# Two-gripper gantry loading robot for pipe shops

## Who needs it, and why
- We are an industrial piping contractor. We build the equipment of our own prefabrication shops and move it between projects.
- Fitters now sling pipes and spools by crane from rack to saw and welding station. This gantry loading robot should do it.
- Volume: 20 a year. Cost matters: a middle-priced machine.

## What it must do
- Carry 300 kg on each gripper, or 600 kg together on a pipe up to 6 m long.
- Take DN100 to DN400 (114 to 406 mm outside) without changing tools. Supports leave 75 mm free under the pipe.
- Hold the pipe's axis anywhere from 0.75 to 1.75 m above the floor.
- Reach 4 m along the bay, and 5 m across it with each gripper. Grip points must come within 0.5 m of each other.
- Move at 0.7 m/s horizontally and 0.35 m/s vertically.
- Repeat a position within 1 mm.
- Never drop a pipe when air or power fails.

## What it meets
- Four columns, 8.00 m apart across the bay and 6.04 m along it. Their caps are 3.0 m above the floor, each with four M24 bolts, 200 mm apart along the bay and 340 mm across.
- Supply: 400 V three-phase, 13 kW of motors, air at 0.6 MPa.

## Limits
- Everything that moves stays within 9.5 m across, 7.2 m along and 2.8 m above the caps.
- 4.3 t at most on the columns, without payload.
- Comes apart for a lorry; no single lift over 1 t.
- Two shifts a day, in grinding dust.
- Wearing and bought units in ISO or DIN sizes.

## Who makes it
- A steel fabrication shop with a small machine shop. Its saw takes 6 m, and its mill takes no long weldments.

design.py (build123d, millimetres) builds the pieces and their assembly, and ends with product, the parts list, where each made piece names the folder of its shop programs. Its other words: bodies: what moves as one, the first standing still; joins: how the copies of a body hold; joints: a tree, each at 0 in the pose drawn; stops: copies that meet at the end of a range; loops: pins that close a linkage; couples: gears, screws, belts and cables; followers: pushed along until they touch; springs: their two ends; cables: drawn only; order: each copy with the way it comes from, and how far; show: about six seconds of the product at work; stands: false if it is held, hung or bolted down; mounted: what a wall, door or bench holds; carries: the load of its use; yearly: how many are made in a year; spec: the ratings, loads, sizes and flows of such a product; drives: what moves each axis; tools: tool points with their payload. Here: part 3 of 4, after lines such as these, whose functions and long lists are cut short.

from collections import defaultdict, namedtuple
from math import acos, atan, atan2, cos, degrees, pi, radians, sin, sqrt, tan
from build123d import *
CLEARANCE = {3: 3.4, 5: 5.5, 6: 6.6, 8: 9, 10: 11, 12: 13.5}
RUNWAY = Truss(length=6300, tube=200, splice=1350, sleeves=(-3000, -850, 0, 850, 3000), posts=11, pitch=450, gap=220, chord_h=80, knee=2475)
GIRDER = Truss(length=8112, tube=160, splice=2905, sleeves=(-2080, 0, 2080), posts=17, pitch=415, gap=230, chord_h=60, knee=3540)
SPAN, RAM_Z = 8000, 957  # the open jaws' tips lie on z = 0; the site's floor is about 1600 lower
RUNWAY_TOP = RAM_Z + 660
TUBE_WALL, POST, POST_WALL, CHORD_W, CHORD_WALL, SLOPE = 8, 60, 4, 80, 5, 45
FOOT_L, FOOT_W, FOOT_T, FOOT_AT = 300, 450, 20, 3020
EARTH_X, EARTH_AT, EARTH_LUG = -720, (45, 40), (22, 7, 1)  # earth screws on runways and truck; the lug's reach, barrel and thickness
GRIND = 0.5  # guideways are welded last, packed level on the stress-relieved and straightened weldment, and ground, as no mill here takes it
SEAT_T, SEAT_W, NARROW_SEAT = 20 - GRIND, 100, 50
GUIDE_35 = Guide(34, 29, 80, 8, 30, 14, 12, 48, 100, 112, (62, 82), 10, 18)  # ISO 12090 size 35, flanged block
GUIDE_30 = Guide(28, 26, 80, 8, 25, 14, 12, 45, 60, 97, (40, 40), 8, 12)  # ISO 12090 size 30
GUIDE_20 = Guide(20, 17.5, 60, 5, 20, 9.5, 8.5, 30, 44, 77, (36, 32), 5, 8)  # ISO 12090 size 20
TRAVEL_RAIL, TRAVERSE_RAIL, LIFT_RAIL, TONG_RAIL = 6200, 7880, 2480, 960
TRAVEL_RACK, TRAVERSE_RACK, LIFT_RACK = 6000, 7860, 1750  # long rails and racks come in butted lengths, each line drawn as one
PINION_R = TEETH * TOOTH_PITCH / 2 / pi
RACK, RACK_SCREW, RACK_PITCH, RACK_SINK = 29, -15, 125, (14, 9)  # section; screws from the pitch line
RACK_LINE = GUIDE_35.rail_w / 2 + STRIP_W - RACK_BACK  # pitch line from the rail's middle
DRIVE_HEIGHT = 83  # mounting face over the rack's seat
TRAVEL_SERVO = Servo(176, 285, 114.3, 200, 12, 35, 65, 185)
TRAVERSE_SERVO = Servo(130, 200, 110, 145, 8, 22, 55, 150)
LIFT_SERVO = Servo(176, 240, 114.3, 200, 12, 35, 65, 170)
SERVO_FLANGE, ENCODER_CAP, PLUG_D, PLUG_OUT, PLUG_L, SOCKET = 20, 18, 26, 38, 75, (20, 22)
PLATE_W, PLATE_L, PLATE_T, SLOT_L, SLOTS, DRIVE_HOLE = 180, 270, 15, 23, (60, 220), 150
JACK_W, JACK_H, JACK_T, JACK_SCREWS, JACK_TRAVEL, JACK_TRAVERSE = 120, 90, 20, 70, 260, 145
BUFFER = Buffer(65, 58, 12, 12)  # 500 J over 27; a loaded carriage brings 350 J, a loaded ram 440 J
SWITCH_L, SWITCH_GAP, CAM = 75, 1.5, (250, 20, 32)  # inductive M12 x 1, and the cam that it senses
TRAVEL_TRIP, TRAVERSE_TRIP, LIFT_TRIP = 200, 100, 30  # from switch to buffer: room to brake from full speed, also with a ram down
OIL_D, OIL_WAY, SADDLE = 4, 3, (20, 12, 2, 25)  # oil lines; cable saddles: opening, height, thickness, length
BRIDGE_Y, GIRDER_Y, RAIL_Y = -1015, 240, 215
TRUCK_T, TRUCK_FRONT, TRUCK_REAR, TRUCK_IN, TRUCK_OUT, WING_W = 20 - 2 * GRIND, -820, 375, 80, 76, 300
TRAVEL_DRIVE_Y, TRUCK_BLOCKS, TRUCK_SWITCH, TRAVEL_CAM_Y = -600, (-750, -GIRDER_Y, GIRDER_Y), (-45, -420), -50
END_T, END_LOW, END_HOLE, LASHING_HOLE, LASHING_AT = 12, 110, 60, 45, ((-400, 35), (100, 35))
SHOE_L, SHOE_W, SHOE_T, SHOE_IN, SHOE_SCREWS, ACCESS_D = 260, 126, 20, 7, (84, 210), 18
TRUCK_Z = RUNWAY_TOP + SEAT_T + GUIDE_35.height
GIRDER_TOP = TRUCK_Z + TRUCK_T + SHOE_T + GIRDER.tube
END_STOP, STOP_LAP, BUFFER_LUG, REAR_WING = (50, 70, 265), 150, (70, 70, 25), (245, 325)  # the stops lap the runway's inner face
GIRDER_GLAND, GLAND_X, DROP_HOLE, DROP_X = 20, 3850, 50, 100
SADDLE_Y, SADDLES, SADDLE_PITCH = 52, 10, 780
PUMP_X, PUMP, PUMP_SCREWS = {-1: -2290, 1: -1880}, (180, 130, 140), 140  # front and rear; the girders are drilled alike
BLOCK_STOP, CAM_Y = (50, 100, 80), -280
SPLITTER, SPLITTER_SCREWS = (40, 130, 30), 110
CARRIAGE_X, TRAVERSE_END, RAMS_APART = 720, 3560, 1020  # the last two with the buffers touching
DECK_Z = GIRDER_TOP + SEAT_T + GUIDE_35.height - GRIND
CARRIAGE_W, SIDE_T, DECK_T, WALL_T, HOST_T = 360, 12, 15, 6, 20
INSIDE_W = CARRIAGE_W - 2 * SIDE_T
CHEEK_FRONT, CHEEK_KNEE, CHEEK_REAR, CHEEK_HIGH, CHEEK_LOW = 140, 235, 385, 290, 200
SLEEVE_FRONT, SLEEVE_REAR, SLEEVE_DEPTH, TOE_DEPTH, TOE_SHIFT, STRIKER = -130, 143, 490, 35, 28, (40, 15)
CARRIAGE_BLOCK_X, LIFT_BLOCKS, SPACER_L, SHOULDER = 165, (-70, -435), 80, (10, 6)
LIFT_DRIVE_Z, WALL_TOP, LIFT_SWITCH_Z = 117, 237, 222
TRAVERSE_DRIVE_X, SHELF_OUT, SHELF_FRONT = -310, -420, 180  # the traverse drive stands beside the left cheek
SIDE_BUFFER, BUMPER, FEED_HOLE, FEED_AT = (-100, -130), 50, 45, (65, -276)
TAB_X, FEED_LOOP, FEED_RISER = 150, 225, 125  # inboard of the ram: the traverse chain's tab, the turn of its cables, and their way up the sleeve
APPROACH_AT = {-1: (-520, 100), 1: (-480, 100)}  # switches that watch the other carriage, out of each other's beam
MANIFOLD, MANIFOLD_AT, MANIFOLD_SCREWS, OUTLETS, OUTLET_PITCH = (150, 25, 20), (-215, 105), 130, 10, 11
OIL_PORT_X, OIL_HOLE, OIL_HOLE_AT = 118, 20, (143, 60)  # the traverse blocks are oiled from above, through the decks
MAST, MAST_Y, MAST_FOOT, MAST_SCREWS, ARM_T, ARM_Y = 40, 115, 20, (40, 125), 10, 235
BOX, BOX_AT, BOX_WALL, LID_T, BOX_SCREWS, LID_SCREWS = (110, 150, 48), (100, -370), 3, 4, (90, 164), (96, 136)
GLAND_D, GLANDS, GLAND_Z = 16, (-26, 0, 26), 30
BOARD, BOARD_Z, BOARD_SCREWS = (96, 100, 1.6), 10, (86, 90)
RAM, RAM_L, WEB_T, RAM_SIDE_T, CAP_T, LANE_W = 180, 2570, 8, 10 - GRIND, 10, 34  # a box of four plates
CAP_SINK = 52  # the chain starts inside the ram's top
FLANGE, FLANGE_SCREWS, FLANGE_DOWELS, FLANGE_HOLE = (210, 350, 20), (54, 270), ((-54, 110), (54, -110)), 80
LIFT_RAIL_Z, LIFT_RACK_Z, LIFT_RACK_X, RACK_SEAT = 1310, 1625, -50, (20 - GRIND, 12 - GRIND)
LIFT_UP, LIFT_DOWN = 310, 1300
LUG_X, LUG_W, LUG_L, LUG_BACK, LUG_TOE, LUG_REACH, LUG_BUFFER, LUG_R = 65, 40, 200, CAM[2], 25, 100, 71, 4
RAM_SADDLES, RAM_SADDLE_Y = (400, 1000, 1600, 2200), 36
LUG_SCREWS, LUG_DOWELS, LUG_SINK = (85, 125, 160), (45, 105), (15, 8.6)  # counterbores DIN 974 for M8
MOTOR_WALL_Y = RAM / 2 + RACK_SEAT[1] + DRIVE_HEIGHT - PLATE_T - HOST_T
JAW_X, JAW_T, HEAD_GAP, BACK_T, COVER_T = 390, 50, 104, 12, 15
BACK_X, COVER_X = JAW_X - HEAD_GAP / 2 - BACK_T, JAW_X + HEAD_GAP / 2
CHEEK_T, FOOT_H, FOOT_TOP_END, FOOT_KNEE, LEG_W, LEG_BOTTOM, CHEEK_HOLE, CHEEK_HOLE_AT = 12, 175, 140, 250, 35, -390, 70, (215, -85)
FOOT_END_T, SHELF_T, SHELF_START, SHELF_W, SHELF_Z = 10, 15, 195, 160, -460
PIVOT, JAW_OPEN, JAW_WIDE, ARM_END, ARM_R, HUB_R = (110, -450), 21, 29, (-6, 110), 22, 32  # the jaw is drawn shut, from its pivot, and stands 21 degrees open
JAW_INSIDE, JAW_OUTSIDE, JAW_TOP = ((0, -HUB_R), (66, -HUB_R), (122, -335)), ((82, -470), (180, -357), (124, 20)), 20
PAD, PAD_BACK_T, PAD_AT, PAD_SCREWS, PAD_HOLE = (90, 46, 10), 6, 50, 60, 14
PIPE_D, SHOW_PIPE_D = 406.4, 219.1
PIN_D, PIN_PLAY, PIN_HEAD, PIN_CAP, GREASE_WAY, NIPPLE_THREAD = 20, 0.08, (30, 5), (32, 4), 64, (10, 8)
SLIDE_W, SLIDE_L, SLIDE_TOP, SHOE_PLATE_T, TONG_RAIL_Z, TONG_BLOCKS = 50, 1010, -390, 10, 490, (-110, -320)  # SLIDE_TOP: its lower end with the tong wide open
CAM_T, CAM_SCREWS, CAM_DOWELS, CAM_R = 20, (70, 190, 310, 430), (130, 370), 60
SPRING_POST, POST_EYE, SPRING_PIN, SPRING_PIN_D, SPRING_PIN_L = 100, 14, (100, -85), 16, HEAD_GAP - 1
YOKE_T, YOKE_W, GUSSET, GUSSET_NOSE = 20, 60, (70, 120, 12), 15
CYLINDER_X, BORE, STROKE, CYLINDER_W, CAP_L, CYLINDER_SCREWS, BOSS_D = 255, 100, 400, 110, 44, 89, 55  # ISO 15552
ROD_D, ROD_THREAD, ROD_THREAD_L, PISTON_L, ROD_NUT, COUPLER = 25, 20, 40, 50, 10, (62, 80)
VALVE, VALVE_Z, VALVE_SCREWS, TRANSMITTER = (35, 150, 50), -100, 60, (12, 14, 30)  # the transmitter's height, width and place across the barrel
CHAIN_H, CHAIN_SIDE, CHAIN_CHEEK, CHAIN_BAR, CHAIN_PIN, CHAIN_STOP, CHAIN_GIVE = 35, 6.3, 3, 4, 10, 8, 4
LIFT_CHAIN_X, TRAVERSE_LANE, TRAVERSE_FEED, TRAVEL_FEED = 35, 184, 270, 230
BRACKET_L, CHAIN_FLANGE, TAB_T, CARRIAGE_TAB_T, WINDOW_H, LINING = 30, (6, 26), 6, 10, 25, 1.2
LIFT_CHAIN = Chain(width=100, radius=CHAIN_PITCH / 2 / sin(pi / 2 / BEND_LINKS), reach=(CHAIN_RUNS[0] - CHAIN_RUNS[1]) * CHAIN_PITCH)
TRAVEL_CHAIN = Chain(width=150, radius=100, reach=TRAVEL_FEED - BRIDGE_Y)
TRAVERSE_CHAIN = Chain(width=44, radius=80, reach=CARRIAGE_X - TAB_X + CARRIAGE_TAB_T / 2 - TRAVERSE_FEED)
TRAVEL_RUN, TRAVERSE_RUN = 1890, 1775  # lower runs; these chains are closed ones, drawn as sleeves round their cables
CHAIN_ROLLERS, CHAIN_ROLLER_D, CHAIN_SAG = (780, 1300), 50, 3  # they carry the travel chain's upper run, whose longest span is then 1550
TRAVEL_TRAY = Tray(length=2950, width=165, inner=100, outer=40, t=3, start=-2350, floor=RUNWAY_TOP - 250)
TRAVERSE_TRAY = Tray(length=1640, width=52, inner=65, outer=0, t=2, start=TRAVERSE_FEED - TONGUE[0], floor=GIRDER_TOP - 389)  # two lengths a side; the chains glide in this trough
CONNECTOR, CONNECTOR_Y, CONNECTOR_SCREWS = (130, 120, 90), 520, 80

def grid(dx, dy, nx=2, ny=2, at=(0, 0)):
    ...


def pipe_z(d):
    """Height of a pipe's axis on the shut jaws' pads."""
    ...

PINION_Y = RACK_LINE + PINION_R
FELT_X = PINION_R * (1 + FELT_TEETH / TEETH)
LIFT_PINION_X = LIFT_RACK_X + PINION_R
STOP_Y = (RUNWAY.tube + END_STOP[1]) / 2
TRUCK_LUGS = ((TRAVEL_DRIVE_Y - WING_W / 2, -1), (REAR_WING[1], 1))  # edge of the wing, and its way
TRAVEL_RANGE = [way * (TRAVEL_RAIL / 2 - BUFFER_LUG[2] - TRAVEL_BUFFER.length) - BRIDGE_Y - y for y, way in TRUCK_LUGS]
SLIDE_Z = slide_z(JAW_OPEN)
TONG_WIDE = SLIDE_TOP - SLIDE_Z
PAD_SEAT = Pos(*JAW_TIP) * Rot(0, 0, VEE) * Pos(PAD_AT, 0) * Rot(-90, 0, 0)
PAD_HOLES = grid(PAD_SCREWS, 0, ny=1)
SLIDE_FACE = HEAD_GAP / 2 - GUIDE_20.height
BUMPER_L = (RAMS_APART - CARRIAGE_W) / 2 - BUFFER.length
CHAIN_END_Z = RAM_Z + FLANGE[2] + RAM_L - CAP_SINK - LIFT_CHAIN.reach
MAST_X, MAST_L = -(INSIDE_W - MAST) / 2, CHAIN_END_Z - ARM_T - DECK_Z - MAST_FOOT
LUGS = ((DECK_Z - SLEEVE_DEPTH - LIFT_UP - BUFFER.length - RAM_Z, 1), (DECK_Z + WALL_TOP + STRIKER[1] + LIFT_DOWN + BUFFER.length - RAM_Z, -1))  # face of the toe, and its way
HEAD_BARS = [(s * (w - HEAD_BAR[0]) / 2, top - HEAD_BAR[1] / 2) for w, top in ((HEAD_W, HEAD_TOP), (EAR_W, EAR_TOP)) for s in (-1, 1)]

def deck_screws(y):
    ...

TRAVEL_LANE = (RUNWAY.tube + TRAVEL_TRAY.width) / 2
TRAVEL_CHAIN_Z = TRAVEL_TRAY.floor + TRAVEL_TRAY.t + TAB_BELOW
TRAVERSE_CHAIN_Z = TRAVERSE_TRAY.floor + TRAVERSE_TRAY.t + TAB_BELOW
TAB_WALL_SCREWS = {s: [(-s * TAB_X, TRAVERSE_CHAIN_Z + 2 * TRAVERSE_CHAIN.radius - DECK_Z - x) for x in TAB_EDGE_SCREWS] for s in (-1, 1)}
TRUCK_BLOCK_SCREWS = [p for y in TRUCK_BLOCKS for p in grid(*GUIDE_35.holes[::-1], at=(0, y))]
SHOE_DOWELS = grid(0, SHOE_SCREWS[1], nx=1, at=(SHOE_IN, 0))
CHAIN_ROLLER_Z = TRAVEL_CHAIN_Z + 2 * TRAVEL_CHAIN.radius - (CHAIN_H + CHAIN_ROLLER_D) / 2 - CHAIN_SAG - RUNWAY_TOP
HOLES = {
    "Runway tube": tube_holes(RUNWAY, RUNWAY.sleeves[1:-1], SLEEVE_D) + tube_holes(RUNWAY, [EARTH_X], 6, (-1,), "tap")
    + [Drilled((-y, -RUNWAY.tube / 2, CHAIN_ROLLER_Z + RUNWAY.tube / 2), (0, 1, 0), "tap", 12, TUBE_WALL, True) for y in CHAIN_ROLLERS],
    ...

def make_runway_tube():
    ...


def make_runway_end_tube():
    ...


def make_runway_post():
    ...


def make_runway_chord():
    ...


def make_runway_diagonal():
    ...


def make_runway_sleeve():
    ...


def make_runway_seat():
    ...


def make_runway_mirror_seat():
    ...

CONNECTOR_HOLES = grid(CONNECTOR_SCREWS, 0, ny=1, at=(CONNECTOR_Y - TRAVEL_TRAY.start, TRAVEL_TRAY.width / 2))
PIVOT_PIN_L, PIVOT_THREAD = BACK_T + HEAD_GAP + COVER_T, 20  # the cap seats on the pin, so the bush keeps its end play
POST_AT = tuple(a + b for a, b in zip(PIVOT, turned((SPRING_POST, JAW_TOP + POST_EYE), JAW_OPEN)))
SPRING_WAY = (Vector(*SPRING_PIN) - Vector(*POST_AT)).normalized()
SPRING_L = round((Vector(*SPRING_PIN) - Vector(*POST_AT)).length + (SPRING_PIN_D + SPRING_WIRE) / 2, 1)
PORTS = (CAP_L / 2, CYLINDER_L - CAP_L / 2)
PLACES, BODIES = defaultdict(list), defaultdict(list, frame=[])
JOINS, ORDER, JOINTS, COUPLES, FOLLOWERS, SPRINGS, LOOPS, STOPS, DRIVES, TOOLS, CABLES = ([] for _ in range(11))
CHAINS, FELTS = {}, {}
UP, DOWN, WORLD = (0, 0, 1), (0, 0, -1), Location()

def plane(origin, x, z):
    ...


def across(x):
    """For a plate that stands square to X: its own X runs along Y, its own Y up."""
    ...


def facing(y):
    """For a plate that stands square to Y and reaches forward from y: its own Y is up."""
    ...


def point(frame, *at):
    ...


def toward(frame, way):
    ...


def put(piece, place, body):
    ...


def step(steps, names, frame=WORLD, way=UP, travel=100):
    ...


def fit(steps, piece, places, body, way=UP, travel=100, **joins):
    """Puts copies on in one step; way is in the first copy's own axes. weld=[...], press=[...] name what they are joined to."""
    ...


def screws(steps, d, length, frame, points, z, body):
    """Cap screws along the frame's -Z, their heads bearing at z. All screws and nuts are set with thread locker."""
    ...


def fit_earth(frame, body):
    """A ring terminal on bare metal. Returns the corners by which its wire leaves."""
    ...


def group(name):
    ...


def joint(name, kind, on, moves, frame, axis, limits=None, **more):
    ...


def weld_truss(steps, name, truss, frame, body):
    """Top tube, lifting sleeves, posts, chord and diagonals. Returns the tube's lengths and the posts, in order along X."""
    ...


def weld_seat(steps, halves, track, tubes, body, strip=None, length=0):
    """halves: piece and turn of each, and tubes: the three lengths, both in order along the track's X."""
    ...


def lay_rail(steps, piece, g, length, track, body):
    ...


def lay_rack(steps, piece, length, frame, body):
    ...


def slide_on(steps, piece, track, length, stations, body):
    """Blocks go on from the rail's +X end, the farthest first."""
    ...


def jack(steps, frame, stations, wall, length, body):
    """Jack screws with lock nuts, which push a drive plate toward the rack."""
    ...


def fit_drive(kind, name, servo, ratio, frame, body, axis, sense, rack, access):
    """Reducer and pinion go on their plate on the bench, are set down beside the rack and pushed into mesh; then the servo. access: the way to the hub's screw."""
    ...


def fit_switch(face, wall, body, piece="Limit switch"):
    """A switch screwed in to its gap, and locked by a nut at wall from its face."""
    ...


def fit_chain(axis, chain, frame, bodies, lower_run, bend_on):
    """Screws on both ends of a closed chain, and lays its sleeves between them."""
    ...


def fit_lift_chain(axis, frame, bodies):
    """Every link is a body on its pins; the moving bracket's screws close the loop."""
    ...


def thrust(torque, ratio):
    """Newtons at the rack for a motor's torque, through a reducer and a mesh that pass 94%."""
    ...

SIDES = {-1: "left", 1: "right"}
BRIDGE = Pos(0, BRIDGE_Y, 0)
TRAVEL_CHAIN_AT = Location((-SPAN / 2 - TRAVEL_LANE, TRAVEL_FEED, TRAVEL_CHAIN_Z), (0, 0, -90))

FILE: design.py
TRAVERSE_CHAINS_AT = {s: BRIDGE * Location((s * TRAVERSE_FEED, TRAVERSE_LANE, TRAVERSE_CHAIN_Z), (0, 0, 90 - 90 * s)) for s in SIDES}
FIXED_TAB = plane((-TAB_T, 0, 0), UP, (1, 0, 0))
PAYLOAD = 300  # kg a ram
TRAVEL_RATIO, TRAVERSE_RATIO, LIFT_RATIO = 10, 10, 25
TRAVEL_TORQUE, TRAVERSE_TORQUE, LIFT_TORQUE = (7.6, 22.8), (5.7, 17.1), (9.55, 17)  # rated and peak; the lift's peak is limited to spare its reducer


def build_runway(s):
    frame, bench = Location((s * SPAN / 2, 0, RUNWAY_TOP), (0, 0, 90 * s)), group(f"{SIDES[s]} runway")
    track = frame * Pos(0, 0, SEAT_T)
    tubes, _ = weld_truss(bench, "Runway", RUNWAY, frame, "frame")
    weld_seat(bench, [("Runway mirror seat", 0), ("Runway seat", 0)], track, tubes, "frame", "Runway datum strip", TRAVEL_RAIL)
    for end, tube in ((-1, tubes[0]), (1, tubes[2])):
        fit(bench, "Foot plate", frame * Pos(end * FOOT_AT, 0, -RUNWAY.tube - FOOT_T), "frame", DOWN, weld=[tube])
    stops = [fit(bench, "End stop", frame * Pos(end * (TRAVEL_RAIL + END_STOP[0]) / 2, STOP_Y, -STOP_LAP), "frame", (0, 1, 0), weld=[tubes[end + 1]]) for end in (-s, s)]
    for limit, way in zip(TRAVEL_RANGE, SIDES):
        y = BRIDGE_Y + limit + TRUCK_SWITCH[1] + way * (CAM[0] / 2 - TRAVEL_TRIP)
        fit(bench, "Limit cam", frame * Pos(s * y, TRAVEL_CAM_Y, 0), "frame", weld=[tubes[s * way + 1]])
    if s < 0:
        lying = Location((-(SPAN + RUNWAY.tube) / 2, TRAVEL_TRAY.start, TRAVEL_TRAY.floor), (0, 0, 90))
        tray = fit(bench, "Travel tray", lying, "frame", (0, 1, 0), weld=tubes[1:])
        fit(bench, "Travel tab", TRAVEL_CHAIN_AT * FIXED_TAB, "frame", (1, 0, 0), weld=[tray])
    step(ORDER, [f"@{SIDES[s]} runway"])
    lug = fit_earth(frame * facing(-RUNWAY.tube / 2) * Pos(EARTH_X, -RUNWAY.tube / 2), "frame")
    if s < 0:
        cable(EARTH_WIRE, on("frame", TRAVEL_CHAIN_AT, *[(TRAVEL_FEED - CONNECTOR_Y - CONNECTOR[0] / 2 - x, 30, 35) for x in (0, 35)]), lug)
        fit(ORDER, "Supply connector", lying * Pos(CONNECTOR_Y - TRAVEL_TRAY.start, TRAVEL_TRAY.width / 2, TRAVEL_TRAY.t), "frame")
        screws(ORDER, 6, 12, lying * Rot(180, 0, 0), [(x, -y) for x, y in CONNECTOR_HOLES], 0, "frame")
        for k, y in enumerate(CHAIN_ROLLERS, 1):
            axle, roller = frame * facing(-RUNWAY.tube / 2) * Pos(-y, CHAIN_ROLLER_Z), f"chain roller {k}"
            step(ORDER, [put("Roller axle", axle, "frame"), put("Chain roller", axle, roller)], axle, UP, 20)
            joint(roller, "hinge", "frame", roller, axle, UP)
    lay_rail(ORDER, "Travel rail", GUIDE_35, TRAVEL_RAIL, track, "frame")
    rack = lay_rack(ORDER, "Travel rack", TRAVEL_RACK, track * Pos(0, RACK_LINE, 0), "frame")
    slide_on(ORDER, "Travel block", track, TRAVEL_RAIL, [s * (BRIDGE_Y + y) for y in TRUCK_BLOCKS], "bridge")
    return track * Pos(s * (BRIDGE_Y + TRAVEL_DRIVE_Y), PINION_Y, GUIDE_35.height + TRUCK_T + PLATE_T), rack, stops


def jack_block_at(drive, reach):
    return drive * plane((0, reach, -PLATE_T - HOST_T), (-1, 0, 0), (0, 1, 0))


def build_truck(s, drive, stops):
    frame, bench = BRIDGE * Pos(s * SPAN / 2, 0, TRUCK_Z), group(f"{SIDES[s]} truck")
    plate = fit(bench, "Truck plate", frame if s < 0 else frame * Pos(0, 0, TRUCK_T) * Rot(0, 180, 0), "bridge")
    end = fit(bench, "Truck end plate", frame * Pos(0, 0, TRUCK_T) * across(s * (TRUCK_OUT - END_T / 2) - END_T / 2), "bridge", (0, 1, 0), weld=[plate])
    fit(bench, "Jack block", jack_block_at(drive, JACK_TRAVEL), "bridge", weld=[plate])
    if s < 0:
        fit(bench, "Truck tab", TRAVEL_CHAIN_AT * plane((TRAVEL_CHAIN.reach, 0, 2 * TRAVEL_CHAIN.radius), UP, (-1, 0, 0)), "bridge", (0, -1, 0), weld=[end])
    lugs = [frame * plane((-s * STOP_Y, y, TRUCK_T / 2), (1, 0, 0), (0, way, 0)) for y, way in TRUCK_LUGS]
    for lug in lugs:
        fit(bench, "Buffer lug", lug, "bridge", weld=[plate])
    step(ORDER, [f"@{SIDES[s]} truck"], travel=200)
    screws(ORDER, 10, 35, frame, TRUCK_BLOCK_SCREWS, TRUCK_T, "bridge")
    for lug, stop, limit in zip(lugs, stops, TRAVEL_RANGE):
        buffer = fit(ORDER, "Travel buffer", lug * Pos(0, 0, BUFFER_LUG[2]), "bridge", UP, 20)
        STOPS.append({"joint": "travel", "at": limit, "between": [buffer, stop]})


def build_girder(s):
    """s: -1 the front girder, 1 the rear one, which is the same truss turned round."""
    name, frame = ("front girder", "rear girder")[s > 0], BRIDGE * Location((0, s * GIRDER_Y, GIRDER_TOP), (0, 0, 90 + 90 * s))
    bench, track = group(name), BRIDGE * Pos(0, s * RAIL_Y, GIRDER_TOP + SEAT_T)
    tubes, posts = (names[::-s] for names in weld_truss(bench, "Girder", GIRDER, frame, "bridge"))
    if s < 0:
        weld_seat(bench, [("Front girder seat", 180), ("Front girder seat", 0)], track, tubes, "bridge")
    else:
        weld_seat(bench, [("Rear girder mirror seat", 0), ("Rear girder seat", 0)], track, tubes, "bridge", "Girder datum strip", TRAVERSE_RAIL)
    stops, shoes = [], []
    for end, tube in ((-1, tubes[0]), (1, tubes[2])):
        shoe = BRIDGE * Location((end * SPAN / 2, s * GIRDER_Y, TRUCK_Z + TRUCK_T), (0, 0, 90 + 90 * end))
        shoes.append((shoe, fit(bench, "Girder shoe", shoe, "bridge", DOWN, weld=[tube])))
        if s < 0:
            x = end * (TRAVERSE_END + CARRIAGE_W / 2 + BUFFER.length + BLOCK_STOP[0] / 2)
            stops.append(fit(bench, "Carriage stop", BRIDGE * Pos(x, (GIRDER.tube + BLOCK_STOP[1]) / 2 - GIRDER_Y, GIRDER_TOP - GIRDER.tube / 2), "bridge", (0, 1, 0), weld=[tube]))
            fit(bench, "Limit cam", BRIDGE * Pos(end * (TRAVERSE_END - TRAVERSE_TRIP + CAM[0] / 2), CAM_Y, GIRDER_TOP), "bridge", weld=[tube])
        else:
            for k in range(2):
                middle = end * (TRAVERSE_TRAY.start + (k + 0.5) * TRAVERSE_TRAY.length)
                beside = [post for post, (x, _) in zip(posts, grid(GIRDER.pitch, 0, GIRDER.posts, 1)) if abs(x - middle) < TRAVERSE_TRAY.length / 2]
                for turn in (180, 0):
                    side = BRIDGE * Location((middle, TRAVERSE_LANE, TRAVERSE_TRAY.floor), (0, 0, turn)) * Pos(-TRAVERSE_TRAY.length / 2, -TRAVERSE_TRAY.width / 2)
                    beside = [fit(bench, "Traverse tray", side, "bridge", (0, -1 + 2 * bool(turn), 0), weld=beside)]
    for x, _ in grid(SADDLE_PITCH, 0, SADDLES, 1):
        under = BRIDGE * Location((x, s * (GIRDER_Y + SADDLE_Y), GIRDER_TOP - GIRDER.tube), (180, 0, 0))
        fit(bench, "Cable saddle", under, "bridge", UP, 20, weld=[tubes[1 + (x > GIRDER.splice) - (x < -GIRDER.splice)]])
    step(ORDER, ["@" + name], travel=500)
    for shoe, piece in shoes:  # the dowels' holes are reamed once the bridge is squared
        screws(ORDER, 12, 35, shoe, grid(*SHOE_SCREWS, at=(SHOE_IN, 0)), SHOE_T, "bridge")
        fit(ORDER, "Dowel 10x35", [shoe * Pos(x, y, SHOE_T - 35) for x, y in SHOE_DOWELS], "bridge", UP, 40, press=[piece])
    fit(ORDER, "End grommet", BRIDGE * across(END_T / 2 - SPAN / 2 - TRUCK_OUT) * Pos(s * GIRDER_Y, GIRDER_TOP - GIRDER.tube / 2), "bridge", DOWN, 30)
    if s < 0:
        fit(ORDER, "Girder gland", [frame * facing(-GIRDER.tube / 2) * Pos(end * GLAND_X, -GIRDER.tube / 2) for end in SIDES], "bridge", UP, 12)
    else:
        fit(ORDER, "Drop grommet", [frame * Pos(end * DROP_X, 0, TUBE_WALL / 2 - GIRDER.tube) for end in SIDES], "bridge", DOWN, 30)
    lay_rail(ORDER, "Traverse rail", GUIDE_35, TRAVERSE_RAIL, track, "bridge")
    for side in SIDES:
        slide_on(ORDER, "Traverse block", track, TRAVERSE_RAIL, [side * CARRIAGE_X + k * CARRIAGE_BLOCK_X for k in SIDES], f"carriage {(side + 3) // 2}")
    pump = frame * Pos(PUMP_X[s], -GIRDER.tube / 2, -GIRDER.tube / 2)
    fit(ORDER, "Lubrication pump", pump, "bridge", (0, -1, 0))
    screws(ORDER, 8, 12, pump * facing(0), grid(PUMP_SCREWS, 0, ny=1), 4, "bridge")
    return track, stops

def build_carriage(s, n, track, rack, stop):
    body, axis, frame = f"carriage {n}", f"traverse {n}", BRIDGE * Pos(s * CARRIAGE_X, 0, DECK_Z)
    bench, drive = group(body), track * Pos(s * CARRIAGE_X + TRAVERSE_DRIVE_X, PINION_Y, DRIVE_HEIGHT)
    left = fit(bench, "Left side plate", frame * across(-CARRIAGE_W / 2), body)
    decks = [fit(bench, piece, frame, body, DOWN, weld=[left]) for piece in ("Front deck", "Rear deck")]
    walls = [fit(bench, piece, frame * facing(y), body, (1, 0, 0), weld=[left, on])
             for piece, y, on in (("Sleeve front wall", SLEEVE_FRONT + WALL_T, decks[0]), ("Sleeve rear wall", SLEEVE_REAR, decks[1]), ("Motor wall", MOTOR_WALL_Y + HOST_T, decks[1]))]
    strikers = [fit(bench, "Striker bar", frame * Pos(0, y, z), body, (1, 0, 0), weld=[left, wall])
                for y, z, wall in ((SLEEVE_REAR + STRIKER[0] / 2, -SLEEVE_DEPTH, walls[1]), (MOTOR_WALL_Y + HOST_T / 2, WALL_TOP, walls[2]))]
    right = fit(bench, "Right side plate", frame * across(INSIDE_W / 2), body, weld=decks + walls + strikers)
    outer, inner = (frame * plane((k * CARRIAGE_W / 2, *SIDE_BUFFER), UP, (k, 0, 0)) for k in (s, -s))
    fit(bench, "Bumper bar", inner, body, weld=[right if s < 0 else left])
    shelf = fit(bench, "Drive shelf", drive * Pos(0, 0, -PLATE_T - HOST_T), body, (-1, 0, 0), weld=[left, decks[1]])
    fit(bench, "Jack block", jack_block_at(drive, JACK_TRAVERSE), body, weld=[shelf])
    for side in SIDES:
        for z in sorted(LIFT_BLOCKS):
            seat = frame * plane((side * RAM / 2, 0, z), UP, (side, 0, 0))
            shoulder = side if z == LIFT_BLOCKS[0] else -side  # the rack's pull tips the ram's top to the front
            spacer = fit(bench, "Block spacer", seat * plane((0, 0, GUIDE_30.height), (-shoulder, 0, 0), DOWN), body, (-shoulder, 0, 0), 250 - z)
            fit(bench, "Carriage block", seat, body, (1, 0, 0), 250 - z)
            screws(bench, 8, 55, seat, grid(*GUIDE_30.holes), (CARRIAGE_W - RAM) / 2, body)
            fit(bench, "Dowel 10x35", seat * Pos(0, 0, (CARRIAGE_W - RAM) / 2 - 35), body, UP, 40, press=[spacer])
    fit(bench, "Sleeve grommet", frame * plane((-s * (CARRIAGE_W - SIDE_T) / 2, *FEED_AT), UP, (-s, 0, 0)), body, UP, 30)
    fit(bench, "Oil grommet", frame * facing(MOTOR_WALL_Y + HOST_T / 2) * Pos(OIL_HOLE_AT), body, UP, 30)
    ORDER.append({"put": ["@" + body], "path": [[0, 0, 5], [0, -TOE_SHIFT, 0], [0, 0, 620]]})  # lowered along the front girder, then pushed back, toes under the trough
    buffer, bumper = (fit(ORDER, "Buffer", place, body, UP, 20) for place in (outer, inner * Pos(0, 0, BUMPER_L)))
    screws(ORDER, 8, 25, frame, deck_screws(-RAIL_Y) + deck_screws(RAIL_Y), DECK_T, body)
    tab = frame * plane((CARRIAGE_TAB_T / 2 - s * TAB_X, TRAVERSE_LANE, TRAVERSE_CHAIN_Z + 2 * TRAVERSE_CHAIN.radius - DECK_Z), DOWN, (-1, 0, 0))
    fit(ORDER, "Carriage tab", tab, body, UP, 200)
    screws(ORDER, 6, 12, frame * facing(SLEEVE_REAR), TAB_WALL_SCREWS[s], WALL_T, body)
    motor, plug = fit_drive("Traverse", axis, TRAVERSE_SERVO, TRAVERSE_RATIO, drive, body, axis, -1, rack, -1)
    jack(ORDER, drive, (-JACK_SCREWS / 2, JACK_SCREWS / 2), JACK_TRAVERSE + JACK_T, 60, body)
    limits = sorted((s * (TRAVERSE_END - CARRIAGE_X), s * (RAMS_APART - TRAVERSE_END - CARRIAGE_X)))
    joint(axis, "slide", "bridge", body, frame, (1, 0, 0), limits, after={f"traverse {3 - n}": -limits[s > 0]})  # the other carriage must make way
    STOPS.append({"joint": axis, "at": limits[s > 0], "between": [buffer, stop]})
    DRIVES.append({"joint": axis, "by": motor, "rated": thrust(TRAVERSE_TORQUE[0], TRAVERSE_RATIO), "peak": thrust(TRAVERSE_TORQUE[1], TRAVERSE_RATIO), "speed": 833, "brake": True})
    fit_chain(axis, TRAVERSE_CHAIN, TRAVERSE_CHAINS_AT[s], ("bridge", body), TRAVERSE_RUN, body)
    return frame, strikers, plug, (axis, limits[s < 0], bumper)


def build_ram(s, n, carriage, strikers):
    body, host, axis, frame = f"ram {n}", f"carriage {n}", f"lift {n}", BRIDGE * Pos(s * CARRIAGE_X, 0, RAM_Z)
    bench, inboard = group(body), frame * Rot(0, 0, 90 + 90 * s)
    front = fit(bench, "Ram front web", frame * plane((0, -RAM / 2, 0), UP, (0, 1, 0)), body)
    sides = [fit(bench, "Ram side", frame * plane((k * (RAM / 2 - RAM_SIDE_T), 0, 0), UP, (k, 0, 0)), body, weld=[front]) for k in SIDES]
    fit(bench, "Cable saddle", [inboard * plane((RAM / 2 - RAM_SIDE_T, RAM_SADDLE_Y, z), UP, (-1, 0, 0)) for z in RAM_SADDLES], body, UP, 20, weld=[sides[s < 0]])
    rear = fit(bench, "Ram rear web", frame * plane((0, RAM / 2 - WEB_T, 0), UP, (0, 1, 0)), body, weld=sides)
    fit(bench, "Ram flange", frame, body, DOWN, weld=[front, rear, *sides])
    fit(bench, "Ram cap", inboard * Pos(0, 0, FLANGE[2] + RAM_L - CAP_SINK - CAP_T), body, weld=[front, rear, *sides])
    line = frame * plane((LIFT_RACK_X, RAM / 2 + RACK_SEAT[1], LIFT_RACK_Z), UP, (0, 1, 0))
    fit(bench, "Ram rack seat", line * Pos(0, RACK_SCREW, -RACK_SEAT[1]), body, weld=[rear])
    cam_top = DECK_Z + LIFT_SWITCH_Z - LIFT_UP + LIFT_TRIP - RAM_Z
    fit(bench, "Limit cam", frame * plane((LUG_X, RAM / 2, cam_top - CAM[0] / 2), UP, (0, 1, 0)), body, weld=[rear])
    tracks = [frame * plane((k * RAM / 2, 0, LIFT_RAIL_Z), UP, (k, 0, 0)) for k in SIDES]
    for track, side in zip(tracks, sides):
        fit(bench, "Ram datum strip", track * Pos(0, GUIDE_30.rail_w / 2, GRIND), body, weld=[side])
    for track in tracks:
        lay_rail(bench, "Lift rail", GUIDE_30, LIFT_RAIL, track, body)
    rack = lay_rack(bench, "Lift rack", LIFT_RACK, line, body)
    step(ORDER, ["@" + body], way=DOWN, travel=RAM_Z + RAM_L - DECK_Z + SLEEVE_DEPTH + 60)
    for (face, way), striker, limit in zip(LUGS, strikers, (LIFT_UP, -LIFT_DOWN)):
        lug = frame * plane((LUG_X, RAM / 2, face), (0, 0, way), (0, 1, 0))
        name = fit(ORDER, "Stop lug", lug, body, UP, 20)
        screws(ORDER, 8, 35, lug, [(x, 0) for x in LUG_SCREWS], LUG_BACK - LUG_SINK[1], body)
        fit(ORDER, "Dowel 10x40", [lug * Pos(x, 0, -WEB_T) for x in LUG_DOWELS], body, UP, 45, press=[name])
        STOPS.append({"joint": axis, "at": limit, "between": [fit(ORDER, "Buffer", lug * plane((0, 0, LUG_BUFFER), UP, (1, 0, 0)), body, UP, 20), striker]})
    drive = line * Pos(DECK_Z + LIFT_DRIVE_Z - RAM_Z - LIFT_RACK_Z, PINION_R, DRIVE_HEIGHT)
    face = RAM / 2 + CAM[2] + SWITCH_GAP
    switch = fit_switch(carriage * plane((LUG_X, face, LIFT_SWITCH_Z), UP, (0, 1, 0)), MOTOR_WALL_Y + HOST_T - face, host)
    motor, plug = fit_drive("Lift", axis, LIFT_SERVO, LIFT_RATIO, drive, host, axis, 1, rack, 1)
    jack(ORDER, drive, (0,), CARRIAGE_W / 2 - LIFT_PINION_X, 90, host)
    joint(axis, "slide", host, body, frame, UP, [-LIFT_DOWN, LIFT_UP])
    DRIVES.append({"joint": axis, "by": motor, "rated": thrust(LIFT_TORQUE[0], LIFT_RATIO), "peak": thrust(LIFT_TORQUE[1], LIFT_RATIO), "speed": 400, "brake": True})
    bench = group(f"mast {n}")
    mast = fit(bench, "Chain mast", carriage * plane((MAST_X, MAST_Y, MAST_FOOT), UP, (0, 1, 0)), host)
    fit(bench, "Long chain arm" if s < 0 else "Short chain arm", carriage * Pos(0, 0, MAST_FOOT + MAST_L), host, weld=[mast])
    step(ORDER, [f"@mast {n}"], travel=1400)
    screws(ORDER, 10, 25, carriage * plane((0, 0, 0), UP, (-1, 0, 0)), [(z, MAST_Y) for z in MAST_SCREWS], CARRIAGE_W / 2, host)
    chain = BRIDGE * plane((s * (CARRIAGE_X - LIFT_CHAIN_X - 2 * LIFT_CHAIN.radius), 0, CHAIN_END_Z), UP, (s, 0, 0))
    fit_lift_chain(axis, chain, (host, body))
    return inboard, plug, switch


def fit_pad(steps, seat, body):
    """The rubber is bonded to its steel back; when worn, the two are unscrewed as one."""
    back = fit(steps, "Pad back", seat, body, UP, 20)
    fit(steps, "Countersunk screw M6x12", [seat * Pos(x, y, PAD_BACK_T) for x, y in PAD_HOLES], body, UP, 15)
    fit(steps, "Jaw pad", seat * Pos(0, 0, PAD_BACK_T), body, UP, 20, glue=[back])


def build_slide(frame, body, slide):
    """Bar, yoke, presser and cam, with the rail and its blocks. Returns the cam."""
    bench, foot = group(slide), frame * Pos(0, 0, SLIDE_Z)
    back = foot * across(JAW_X + SLIDE_FACE - SLIDE_W)
    bar = fit(bench, "Slide bar", back, slide)
    arm = fit(bench, "Yoke", yoke := foot * Pos(0, 0, SLIDE_L), slide, weld=[bar])
    fit(bench, "Yoke gusset", yoke * facing(GUSSET[2] / 2) * Pos(JAW_X + SLIDE_FACE - SLIDE_W, 0), slide, weld=[bar, arm])
    fit(bench, "Presser shoe", shoe := foot * Location((JAW_X, 0, 0), (180, 0, 0)), slide, weld=[bar])
    fit_pad(bench, shoe * Pos(0, 0, SHOE_PLATE_T), slide)
    cam = fit(bench, "Cam plate", plate := back * Rot(0, 180, 0), slide)
    fit(bench, "Countersunk screw M10x35", [plate * Pos(0, z, CAM_T) for z in CAM_SCREWS], slide, UP, 40)
    fit(bench, "Dowel 10x35", [plate * Pos(0, z, CAM_T - 35) for z in CAM_DOWELS], slide, UP, 40, press=[bar])
    track = foot * plane((JAW_X + SLIDE_FACE, 0, TONG_RAIL_Z), UP, (1, 0, 0))
    lay_rail(bench, "Tong rail", GUIDE_20, TONG_RAIL, track, slide)
    for z, turn in zip(TONG_BLOCKS[::-1], (180, 0)):  # each grease nipple faces an open end of the head
        fit(bench, "Tong block", track * Location((z - SLIDE_Z - TONG_RAIL_Z, 0, 0), (0, 0, turn)), body, (cos(radians(turn)), 0, 0), SLIDE_L)
    return cam


def build_jaw(name, half, k, body, cam):
    """half: X outward and Y up, in the jaws' plane; k: the way of its Z along the tong's X."""
    bench, pivot = group(name), half * Pos(PIVOT) * Rot(0, 0, JAW_OPEN)
    jaw = fit(bench, "Jaw", pivot * Pos(0, 0, -JAW_T / 2), name)
    fit(bench, "Pivot bush", pivot, name, press=[jaw])
    fit_pad(bench, pivot * PAD_SEAT, name)
    fit(bench, "Spring post", pivot * plane((SPRING_POST, JAW_TOP, 0), (1, 0, 0), (0, 1, 0)), name, UP, 20)
    stud = pivot * plane((*ARM_END, -k * JAW_T / 2), (1, 0, 0), (0, 0, -k))
    step(bench, [put("Roller stud", stud, name), roller := put("Cam roller", stud, name + " roller")], stud, UP, 45)
    joint(name, "hinge", body, name, pivot, UP, [-JAW_OPEN, JAW_WIDE - JAW_OPEN])
    joint(name + " roller", "hinge", name, name + " roller", stud, UP)
    FOLLOWERS.append({"joint": name, "between": [roller, cam], "toward": 1})


def build_tong(n, frame):
    body, slide, axis = f"ram {n}", f"slide {n}", f"tong {n}"
    halves = {f"jaw {n}{name}": (frame * plane((JAW_X, 0, 0), (0, k, 0), (k, 0, 0)), k) for name, k in (("a", -1), ("b", 1))}
    cam = build_slide(frame, body, slide)
    for name, (half, k) in halves.items():
        build_jaw(name, half, k, body, cam)
    # Welded foot and head
    bench = group(axis)
    top = fit(bench, "Foot top", frame * Pos(0, 0, -FLANGE[2]), body)
    end = fit(bench, "Foot end", frame * across(-FLANGE[0] / 2), body, (0, -1, 0), weld=[top])
    cheeks = [fit(bench, "Foot cheek", frame * facing(k * (FLANGE[1] - CHEEK_T) / 2 + CHEEK_T / 2), body, (0, 0, -k), weld=[top, end]) for k in SIDES]
    plate = fit(bench, "Head plate", frame * across(BACK_X), body, weld=cheeks)
    shelf = fit(bench, "Cylinder shelf", frame * Pos(0, 0, SHELF_Z - SHELF_T), body, DOWN, weld=[plate])
    fit(bench, "Yoke gusset", [frame * plane((BACK_X, k * (SHELF_W / 2 - GUSSET[2]) - GUSSET[2] / 2, SHELF_Z), (1, 0, 0), (0, 1, 0)) for k in SIDES], body, (-1, 0, 0), weld=[plate, shelf])
    inside = frame * across(BACK_X + BACK_T)
    fit(bench, "Head bar", [inside * Pos(at) * Rot(0, 0, 90) for at in HEAD_BARS], body, weld=[plate])
    fit(bench, "Spring pin", [inside * Pos(k * SPRING_PIN[0], SPRING_PIN[1]) for k in SIDES], body, weld=[plate])
    fit(bench, "Dowel 10x35", [frame * Pos(x, y, -18) for x, y in FLANGE_DOWELS], body, UP, 25, press=[top])
    valve = frame * across(FOOT_END_T - FLANGE[0] / 2) * Pos(0, VALVE_Z)
    fit(bench, "Valve", valve, body, (0, -1, 0), 150)
    screws(bench, 5, 45, valve, grid(VALVE_SCREWS, 0, ny=1), VALVE[0], body)
    # The cylinder stands on its shelf; the slide's yoke is set down over the rod's coupler
    barrel, coupler = frame * Pos(CYLINDER_X, 0, SHELF_Z), frame * Pos(CYLINDER_X, 0, SLIDE_Z + SLIDE_L - COUPLER[1])
    cylinder = [put("Cylinder", barrel, body), put("Piston rod", coupler * Pos(0, 0, -ROD_NUT), slide)]
    step(bench, cylinder, frame, UP, 500)
    screws(bench, 10, 30, barrel * Rot(180, 0, 0), grid(CYLINDER_SCREWS, CYLINDER_SCREWS), SHELF_T, body)
    fit(bench, "Nut M20x1.5", coupler * Pos(0, 0, -ROD_NUT), slide, UP, 50)
    fit(bench, "Rod coupler", coupler, slide, UP, 40)
    bench.append({"put": ["@" + slide], "path": [[0, 0, ROD_THREAD_L + 5], toward(frame, (250, 0, 0))]})
    fit(bench, "Nut M20x1.5", coupler * Pos(0, 0, COUPLER[1] + YOKE_T), slide, UP, 30)
    # The jaws hang on their pins before the springs are stretched on from the open side
    for name in halves:
        step(bench, ["@" + name], frame, (1, 0, 0), 120)
    pivots, back = [(k * PIVOT[0], PIVOT[1]) for k in SIDES], frame * across(BACK_X) * Rot(0, 180, 0)
    fit(bench, "Pivot pin", [back * Pos(y, z, 0) for y, z in pivots], body, UP, PIVOT_PIN_L + 10)
    for name, (half, k) in halves.items():
        spring = fit(bench, "Jaw spring", half * plane((*POST_AT, 0), SPRING_WAY.cross(Vector(UP)), SPRING_WAY), name, (0, -k, 0))
        SPRINGS.append({"copy": spring, "from": [name, point(half, *POST_AT, 0)], "to": [body, point(half, *(Vector(*POST_AT) + SPRING_WAY * SPRING_L))]})
    fit(bench, "Head cover", cover := frame * across(COVER_X), body)
    screws(bench, 8, 30, cover, [h.at[:2] for h in HOLES["Head cover"] if h.d == CLEARANCE[8]], COVER_T, body)
    screws(bench, 5, 20, cover, [h.at[:2] for h in HOLES["Head cover"] if h.d == CLEARANCE[5]], COVER_T, body)
    fit(bench, "Grease nipple", [back * Pos(y, z, PIN_HEAD[1]) for y, z in pivots], body, UP, 15)
    fit(bench, "Pin cap", [cover * Pos(y, z, COVER_T) for y, z in pivots], body, UP, 10)
    screws(bench, 8, 20, cover, pivots, COVER_T + PIN_CAP[1], body)
    step(ORDER, ["@" + axis], way=DOWN, travel=700)
    screws(ORDER, 12, 35, frame, grid(*FLANGE_SCREWS, nx=4), FLANGE[2], body)
    limits = [round(TONG_WIDE - STROKE, 2), round(TONG_WIDE, 2)]
    joint(axis, "slide", body, slide, barrel, UP, limits)
    STOPS.extend({"joint": axis, "at": limit, "between": cylinder[::-1]} for limit in limits)
    DRIVES.append({"joint": axis, "by": cylinder, "rated": 4400, "peak": 4400, "speed": 200})  # it clamps on its rod side, at 0.6 MPa
    TOOLS.append({"on": plate, "at": point(frame, JAW_X, 0, pipe_z(PIPE_D)), "payload_kg": PAYLOAD})
    return valve, barrel


def build_junction_box(carriage, body):
    box = carriage * Pos(*BOX_AT, DECK_T)
    fit(ORDER, "Enclosure", box, body, UP, 150)
    screws(ORDER, 5, 12, box, grid(*BOX_SCREWS), BOX_WALL, body)
    fit(ORDER, "Gland", [box * plane((x, BOX[1] / 2, GLAND_Z), UP, (0, 1, 0)) for x in GLANDS], body, UP, 12)
    fit(ORDER, "Distribution board", box * Pos(0, 0, BOARD_Z), body)
    screws(ORDER, 3, 8, box, grid(*BOARD_SCREWS), BOARD_Z + BOARD[2], body)
    fit(ORDER, "Enclosure lid", box * Pos(0, 0, BOX[2]), body)
    screws(ORDER, 5, 12, box, grid(*LID_SCREWS), BOX[2] + LID_T, body)
    return box


# ---------------------------------------------------------------- cables and hoses
SERVO_CABLE, CONTROL_CABLE, SENSOR_CABLE, EARTH_WIRE = (11, "black rubber"), (7, "grey plastic"), (3.5, "grey plastic"), (6, "#86b02c plastic")
AIR_HOSE, OIL_LINE, SLEEVE = (8, "#9fb4c4 plastic"), (OIL_D, "white plastic"), (CHAIN_H, "black plastic")


def on(body, frame, *corners):
    """Corners of a cable's way on one body."""
    return [(body, Vector(point(frame, *c)), None) for c in corners]


def cable(kind, *legs):
    corners, points = [c for leg in legs for c in leg], []
    for k, (body, at, heading) in enumerate(corners):
        ways = [(b[1] - a[1]).normalized() for a, b in zip(corners[max(k - 1, 0):], corners[max(k, 1): k + 2])]
        angle = ways[0].get_angle(ways[-1])
        cut = max(3.2 * kind[0] * tan(radians(angle) / 2), 3 * (angle > 0.01))
        ways, cut = ([heading], 0) if heading else (ways, cut)
        for p, way in ((at - ways[0] * cut, ways[0]), (at + ways[-1] * cut, ways[-1])):
            if not points or (p - Vector(points[-1][1])).length > 1:
                points.append([body, [round(v, 1) for v in p], [round(v, 3) for v in way]])
    CABLES.append({"d": kind[0], "finish": kind[1], "through": points})


def in_chain(axis, lane, layer=0):
    """Through an axis's chain, from its fixed end; layer counts toward the inside of the bend."""
    return [(body, Vector(point(place, 0, layer, -lane)), Vector(toward(place, (1, 0, 0)))) for body, place in CHAINS[axis]]


def from_supply(k, *corners):
    """Cable k of twelve, from the connector through the travel chain; it goes on by corners (y, z) beside the left truck."""
    lane = SERVO_CABLE[0] * (k - 5.5)
    x = -SPAN / 2 - TRAVEL_LANE + lane
    return (on("frame", WORLD, (x, CONNECTOR_Y - CONNECTOR[0] / 2, TRAVEL_CHAIN_Z)) + in_chain("travel", lane)
            + on("bridge", BRIDGE, (x, corners[0][0], TRAVEL_CHAIN_Z + 2 * TRAVEL_CHAIN.radius), *[(x, y, z) for y, z in corners]))


def in_saddles(s, k):
    """y and z of lane k of six under a girder."""
    across_it, down = grid(6, 5, 3, 2, (SADDLE_Y, SADDLE[2] + SADDLE[1] / 2))[k]
    return s * (GIRDER_Y + across_it), GIRDER_TOP - GIRDER.tube - down


def from_pump(s, outlet, way, k):
    """An oil line leaves a girder's pump along that way of X, and turns into lane k."""
    x, y, z = -s * PUMP_X[s] + way * (PUMP[0] / 2 - 5), s * (GIRDER_Y + 110 + 8 * outlet), GIRDER_TOP - GIRDER.tube - 12
    return on("bridge", BRIDGE, (x, y, z), (x + way * 40, y, z), (x + way * 130, *in_saddles(s, k)))


def wire_bridge(plugs, switches):
    axis, floor, under = GIRDER_TOP - GIRDER.tube / 2, GIRDER_TOP - GIRDER.tube + TUBE_WALL + 7, GIRDER_TOP - GIRDER.tube - 7
    for s, k in ((-1, 9), (1, 10)):
        y, tip = -GIRDER_Y + 8 * s, plugs[s].position - BRIDGE.position
        inside = [(-3900, y, axis), (-3700, y, floor), (3500, y, floor), (3700, y, axis)] if s > 0 else []
        cable(SERVO_CABLE, from_supply(k, (70, axis), (y, axis)),
              on("bridge", BRIDGE, *inside, (s * GLAND_X, y, axis), (s * GLAND_X, -400, axis), (tip.X, -490, axis), (tip.X, -490, tip.Z + 40), (tip.X, tip.Y, tip.Z + 40), (tip.X, tip.Y, tip.Z - PLUG_D)))
    ports = [(-SPAN / 2, y, TRUCK_Z + TRUCK_T + SPLITTER[2] + 12) for _, y in grid(0, 18, 1, 5)]
    cable(CONTROL_CABLE, from_supply(8, (90, GIRDER_TOP + 12)), on("bridge", BRIDGE, (-SPAN / 2, 90, GIRDER_TOP + 12), (-SPAN / 2, 36, axis + 20), ports[4]))
    lug = fit_earth(BRIDGE * plane((EARTH_AT[0] - SPAN / 2, EARTH_AT[1], TRUCK_Z + TRUCK_T), (0, 1, 0), UP), "bridge")
    y = lug[0][1].Y - BRIDGE_Y
    cable(EARTH_WIRE, from_supply(11, (y, GIRDER_TOP + 22)), on("bridge", BRIDGE, (EARTH_AT[0] - SPAN / 2, y, GIRDER_TOP + 22)), lug)
    leave = lambda k, x, y: [ports[k], (*ports[k][:2], axis), (x, ports[k][1], axis), (x, ports[k][1], under), (x, y, under)]
    clear = SPAN / 2 - STOP_Y - BUFFER_LUG[0] / 2 - 15  # inboard of the trucks' wings
    for s, k in ((-1, 0), (1, 1)):
        top, (y, z) = switches[s].position - BRIDGE.position, in_saddles(-1, 0)
        way = leave(k, -3895, top.Y) if s < 0 else leave(k, -3885, y) + [(-3700, y, z), (3700, y, z), (3885, y, under), (3885, top.Y, under)]
        cable(SENSOR_CABLE, on("bridge", BRIDGE, *way, (s * 3980, top.Y, under), (s * 3980, top.Y, top.Z + 30), (top.X, top.Y, top.Z + 30), top))
    for s, k in ((-1, 2), (1, 3)):
        (y, z), x, low = in_saddles(s, 2), -s * PUMP_X[s] - 40, TRUCK_Z - 9
        cable(SENSOR_CABLE, on("bridge", BRIDGE, *leave(k, -3875, y), (-3700, y, z), (x - 90, y, z), (x - 90, s * 385, z), (x - 90, s * 385, axis + 25), (x, s * 385, axis + 25)))
        for j, lane in enumerate((1, 3, 5, 4)):
            (y, z), drop = in_saddles(s, lane), s * (clear - 6 * j)
            down = on("bridge", BRIDGE, (drop, y, z), (drop, y, low))
            if j < len(TRUCK_BLOCKS):
                way = -1 if TRUCK_BLOCKS[j] > 0 else 1
                nipple = TRUCK_BLOCKS[j] + way * GUIDE_35.length / 2
                turn = max(nipple + way * 25, TRAVEL_DRIVE_Y + 110)
                end = on("bridge", BRIDGE, (drop, turn, low), (s * (SPAN / 2 - 25), turn, low), (s * (SPAN / 2 - 25), nipple, low))
            else:
                felt = FELTS[f"{SIDES[s]} travel"]
                end = on("bridge", WORLD, (drop, felt[0][1].Y, low)) + felt[1:]
            cable(OIL_LINE, from_pump(s, j, s, lane), down, end)


def oil_carriage(s, n, carriage, manifold):
    """From the rear girder's pump through the traverse chain to the manifold, and on to eight blocks and two felts."""
    host, x, (y, z), level = f"carriage {n}", s * (DROP_X - 40), in_saddles(1, 4 + s), TRAVERSE_CHAIN_Z + 2 * TRAVERSE_CHAIN.radius - DECK_Z
    corner, wall, high, floor = -s * FEED_RISER, INSIDE_W / 2 - MANIFOLD[2] / 2, MANIFOLD_AT[1], DECK_T + 6
    way_in = [(-s * FEED_LOOP, TRAVERSE_LANE, level), (-s * FEED_LOOP, FEED_AT[0], level), (corner, FEED_AT[0], level)]
    round_ram = [(corner, FEED_AT[0], high + 30), (wall, -90, high + 30)] if s < 0 else [(corner, FEED_AT[0], 38), (corner, -108, 38), (wall - 45, -108, 38), (wall - 45, -108, high)]
    cable(OIL_LINE, from_pump(1, 1 + s, -1, 4 + s), on("bridge", BRIDGE, (x, y, z), (x, y, TRAVERSE_CHAIN_Z), (s * (DROP_X + 80), TRAVERSE_LANE, TRAVERSE_CHAIN_Z)),
          in_chain(f"traverse {n}", 0), on(host, carriage, *way_in, *round_ram, (wall, -108, high)), on(host, manifold, (MANIFOLD[0] / 2, 0, MANIFOLD[2] / 2)))
    port, side = OIL_PORT_X, RAM / 2 + 35
    tops = [z + GUIDE_30.length / 2 for z in LIFT_BLOCKS]
    down_to = lambda x, y: [(x, y, floor + 25), (x, y, GRIND)]
    upper = lambda x, z: [(x, 0, z), (x, 0, tops[0])]
    lower = lambda x, z: [(x, -50, z), (x, -50, tops[1] + 120), (x, 0, tops[1] + 40), (x, 0, tops[1])]
    to_left = lambda y: [(60, y, floor), (-side, y, floor)]
    to_rear = lambda dx, dz: [(OIL_HOLE_AT[0] + dx, y, OIL_HOLE_AT[1] + dz) for y in (100, MOTOR_WALL_Y + 45)]
    ways = [  # x at which each turns from its outlet, its corners, and its felt
        (60, [(60, -265, floor), (-port + 50, -RAIL_Y, floor), (-port + 30, -RAIL_Y, floor + 25), *down_to(-port, -RAIL_Y)], []),
        (port, [(port, -RAIL_Y, floor + 40), (port, -RAIL_Y, GRIND)], []),
        (60, [*to_left(-146), *upper(-side, floor)], []),
        (66, [*to_left(-140), *lower(-side, floor)], []),
        (side - 6, [(side, -120, high - 20), *upper(side, high - 20)], []),
        (side - 12, [(side, -120, high - 26), *lower(side, high - 26)], []),
        (side - 18, [*to_rear(-2.5, -1.5), (port, RAIL_Y, OIL_HOLE_AT[1]), (port, RAIL_Y, GRIND)], []),
        (side - 12, [*to_rear(2.5, -1.5), (145, 265, floor), (-port + 30, 265, floor), (-port, 250, floor + 25), *down_to(-port, RAIL_Y)], []),
        (side - 6, [*to_rear(0, 2.8), (150, 275, floor), (-150, 275, floor), (-150, CHEEK_REAR + 25, floor), (-150, CHEEK_REAR + 25, -8), (TRAVERSE_DRIVE_X + FELT_X, CHEEK_REAR + 25, -8)], FELTS[f"traverse {n}"]),
        (side, [(140, MOTOR_WALL_Y - 9, LIFT_DRIVE_Z + FELT_X)], FELTS[f"lift {n}"]),
    ]
    for (outlet, _), (turn, corners, felt) in zip(grid(OUTLET_PITCH, 0, OUTLETS, 1), ways):
        cable(OIL_LINE, on(host, manifold, (outlet, 0, MANIFOLD[2] + 6), (outlet, 0, INSIDE_W / 2 - turn)), on(host, carriage, *corners), felt)

def wire_carriage(s, n, carriage, plugs, switches, box, tong, valve, barrel):
    host, ram, axis = f"carriage {n}", f"ram {n}", GIRDER_TOP - GIRDER.tube / 2
    floor, level = GIRDER_TOP - GIRDER.tube + TUBE_WALL + 7, TRAVERSE_CHAIN_Z + 2 * TRAVERSE_CHAIN.radius - DECK_Z

    def feed(j, height):
        """Cable j of the carriage's four: rear girder, traverse chain, in by the side plate, and up a corner of the sleeve to that height."""
        k, (a, b) = j + 4 * (s > 0), grid(1, 1)[j]
        hole_y, hole_z = grid(13, 13, 3, 3, (GIRDER_Y, axis))[k]
        y, x, lane, low = GIRDER_Y + 12 * (k - 3.5), s * DROP_X + 16 * b, 14 * a, TRAVERSE_CHAIN_Z + 11 * b
        corner, riser, entry = -s * (FEED_RISER + 14 * a), FEED_AT[0] + 14 * b, level + 11 * a
        way_in = [(-s * FEED_LOOP - lane, TRAVERSE_LANE + s * lane, level - 11 * b), (-s * (FEED_LOOP - 14 * b), riser, entry), (corner, riser, entry)]
        return (from_supply(k, (hole_y, hole_z))
                + on("bridge", BRIDGE, (-3950, hole_y, hole_z), (-3700, y, floor), (x - 110, y, floor), (x - 60, GIRDER_Y + 16 * a, floor + 10), (x, GIRDER_Y + 16 * a, floor + 10),
                     (x, GIRDER_Y + 16 * a, low), (s * (DROP_X + 80), TRAVERSE_LANE + s * lane, low))
                + in_chain(f"traverse {n}", lane, 11 * b)
                + on(host, carriage, *way_in, (corner, riser, height))), corner

    def to_tong(k):
        """Up the mast, under its arm, over the lift chain and down the saddles inside the ram."""
        y, z, x, lane = MAST_Y + 7 * k, MAST_FOOT + MAST_L - 40 - 5 * k, -s * (LIFT_CHAIN_X + 2 * LIFT_CHAIN.radius), 12 * k
        over = [(-118, ARM_Y, z), (x, ARM_Y, z)] if s < 0 else [(-118, 55, z), (x + 60, -s * lane, z)]
        return (on(host, carriage, (-118, y, 55 + 10 * k), (-118, y, z), *over, (x, -s * lane, z)) + in_chain(f"lift {n}", lane)
                + on(ram, tong, (LIFT_CHAIN_X, lane, RAM_L - 130), *[(RAM / 2 - RAM_SIDE_T - SADDLE[2] - SADDLE[1] / 2, RAM_SADDLE_Y + 4.5 * k, z) for z in (RAM_L - 250, 250)], (0, lane, 80), (0, lane, 0)))

    way, x = feed(0, WALL_TOP + 35)
    cable(SERVO_CABLE, way, on(host, carriage, (x, 215, WALL_TOP + 35), (-110, 330, WALL_TOP - 5)), on(host, plugs[1], (75, 0, -150), (75, 0, 40), (0, 0, 40), (0, 0, -PLUG_D)))
    way, x = feed(1, CHEEK_HIGH + 25)
    tip = plugs[0].position - carriage.position
    cable(SERVO_CABLE, way, on(host, carriage, (x, 215, CHEEK_HIGH + 25), (-225, 215, CHEEK_HIGH + 25), (-225, 215, tip.Z + 40), (tip.X, tip.Y, tip.Z + 40), (tip.X, tip.Y, tip.Z - PLUG_D)))
    gland = lambda k, dx=0, dz=0: on(host, box, (GLANDS[k] + dx, BOX[1] / 2 + 65, GLAND_Z + dz), (GLANDS[k] + dx, BOX[1] / 2 - 15, GLAND_Z + dz), (GLANDS[k] + dx, BOARD[1] / 2 - 5, BOARD_Z + 12))
    way, x = feed(2, DECK_T + GLAND_Z)
    cable(CONTROL_CABLE, way, on(host, carriage, (x, -150, DECK_T + GLAND_Z)), gland(2))
    way, x = feed(3, 30 if s < 0 else -60)
    round_front = [(x, -108, 30), (-140, -108, 30), (-118, 60, 45)] if s < 0 else [(-118, MAST_Y - 7, 0)]
    cable(AIR_HOSE, way, on(host, carriage, *round_front), to_tong(-1), on(ram, valve, (-12, 13, VALVE[0] + 60), (-12, 13, VALVE[0] + 12)))
    cable(CONTROL_CABLE, gland(0)[::-1], on(host, carriage, (-135, -150, 65), (-135, 40, 65)), to_tong(1), on(ram, valve, (60, 20, VALVE[0] + 60), (60, 0, VALVE[0] + 30), (60, 0, VALVE[0] - 6)))
    # The three switch cables share the middle gland by a three-hole insert, which is not drawn
    cable(SENSOR_CABLE, gland(1, -1.8, -1)[::-1], on(host, switches[0], (20, 45, 30), (0, 0, 30), (0, 0, 0)))
    over = WALL_TOP + STRIKER[1] + 12
    cable(SENSOR_CABLE, gland(1, 1.8, -1)[::-1], on(host, carriage, (155, -150, 60), (155, 70, 60), (155, 70, over), (155, 230, over)), on(host, switches[1], (15, 40, 32), (0, 0, 32), (0, 0, 0)))
    cable(SENSOR_CABLE, gland(1, 0, 2)[::-1], on(host, carriage, (20, -230, DECK_T + 15), (20, APPROACH_AT[-s][0], DECK_T + 15)), on(host, switches[2], (0, 0, 40), (0, 0, 0)))
    side, level = -CYLINDER_W / 2, VALVE_Z - SHELF_Z
    for k, z in zip((-1, 1), PORTS):
        cable(AIR_HOSE, on(ram, valve, (12 * k, -13, VALVE[0] + 12)), on(ram, barrel, (side - 48, 12 * k, level - 13), (side - 48, 0, z), (side - 20, 0, z)))
    coil = lambda k: on(ram, valve, (60 * k, 0, VALVE[0] - 6), (60 * k, 0, VALVE[0] + 25))
    cable(SENSOR_CABLE, coil(1), on(ram, valve, (60, -45, VALVE[0] + 25), (-60, -45, VALVE[0] + 25)), coil(-1)[::-1])
    cable(SENSOR_CABLE, coil(1), on(ram, valve, (60, 13, VALVE[0] + 70), (12, 13, VALVE[0] + 70), (12, 13, VALVE[0] + 42)))
    cable(SENSOR_CABLE, coil(1), on(ram, barrel, (side - 40, TRANSMITTER[2], level), (side - TRANSMITTER[0] / 2, TRANSMITTER[2], level)))


def build():
    runways = {s: build_runway(s) for s in SIDES}
    for s, (drive, _, stops) in runways.items():
        build_truck(s, drive, stops)
    (_, carriage_stops), (track, _) = build_girder(-1), build_girder(1)
    traverse_rack = lay_rack(ORDER, "Traverse rack", TRAVERSE_RACK, track * Pos(0, RACK_LINE, 0), "bridge")
    joint("travel", "slide", "frame", "bridge", BRIDGE * Pos(0, 0, TRUCK_Z), (0, 1, 0), TRAVEL_RANGE)  # the two ends have a drive each, held in step by the controller; one rigid joint
    plugs, switches = {}, {}
    for s, (drive, rack, _) in runways.items():
        face = RUNWAY_TOP + CAM[2] + SWITCH_GAP
        switches[s] = fit_switch(BRIDGE * Pos(s * (SPAN / 2 - TRUCK_SWITCH[0]), TRUCK_SWITCH[1], face), TRUCK_Z + TRUCK_T - face, "bridge")
        motor, plugs[s] = fit_drive("Travel", f"{SIDES[s]} travel", TRAVEL_SERVO, TRAVEL_RATIO, drive, "bridge", "travel", -s, rack, -s)
        jack(ORDER, drive, (-JACK_SCREWS / 2, JACK_SCREWS / 2), JACK_TRAVEL + JACK_T, 200, "bridge")
        DRIVES.append({"joint": "travel", "by": motor, "rated": thrust(TRAVEL_TORQUE[0], TRAVEL_RATIO), "peak": thrust(TRAVEL_TORQUE[1], TRAVEL_RATIO), "speed": 833, "brake": True})
    fit_chain("travel", TRAVEL_CHAIN, TRAVEL_CHAIN_AT, ("frame", "bridge"), TRAVEL_RUN, "frame")
    fit(ORDER, "Splitter", splitter := BRIDGE * Pos(-SPAN / 2, 0, TRUCK_Z + TRUCK_T), "bridge")
    screws(ORDER, 5, 45, splitter, grid(0, SPLITTER_SCREWS, nx=1), SPLITTER[2], "bridge")
    wire_bridge(plugs, switches)
    bumpers = {}
    for n, (s, stop) in enumerate(zip(SIDES, carriage_stops), 1):
        carriage, strikers, traverse_plug, bumpers[s] = build_carriage(s, n, track, traverse_rack, stop)
        tong, lift_plug, lift_switch = build_ram(s, n, carriage, strikers)
        valve, barrel = build_tong(n, tong)
        body, face = f"carriage {n}", GIRDER_TOP + CAM[2] + SWITCH_GAP - DECK_Z
        traverse_switch = fit_switch(carriage * Pos(0, CAM_Y, face), DECK_T - face, body)
        box = build_junction_box(carriage, body)
        approach_switch = fit_switch(carriage * plane((-s * CARRIAGE_W / 2, *APPROACH_AT[-s]), UP, (s, 0, 0)), SIDE_T, body, "Approach switch")
        fit(ORDER, "Oil manifold", manifold := carriage * plane((INSIDE_W / 2, *MANIFOLD_AT), (0, 1, 0), (-1, 0, 0)), body, UP, 30)
        screws(ORDER, 5, 30, manifold, grid(MANIFOLD_SCREWS, 0, ny=1), MANIFOLD[2], body)
        wire_carriage(s, n, carriage, (traverse_plug, lift_plug), (traverse_switch, lift_switch, approach_switch), box, tong, valve, barrel)
        oil_carriage(s, n, carriage, manifold)
    STOPS.extend({"joint": axis, "at": limit, "between": [bumper, bumpers[-s][2]]} for s, (axis, limit, bumper) in bumpers.items())


def copies(piece, shape):
    return [place * shape for place in PLACES[piece]]


build()

if __name__ == "__main__":
    assembly = Compound(children=[
        *copies("Runway tube", make_runway_tube()),  # Runway tube
        *copies("Runway end tube", make_runway_end_tube()),  # Runway end tube
        *copies("Runway sleeve", make_runway_sleeve()),  # Runway sleeve
        *copies("Runway post", make_runway_post()),  # Runway post
        *copies("Runway chord", make_runway_chord()),  # Runway chord
        *copies("Runway diagonal", make_runway_diagonal()),  # Runway diagonal
        *copies("Runway seat", make_runway_seat()),  # Runway seat
        *copies("Runway mirror seat", make_runway_mirror_seat()),  # Runway mirror seat
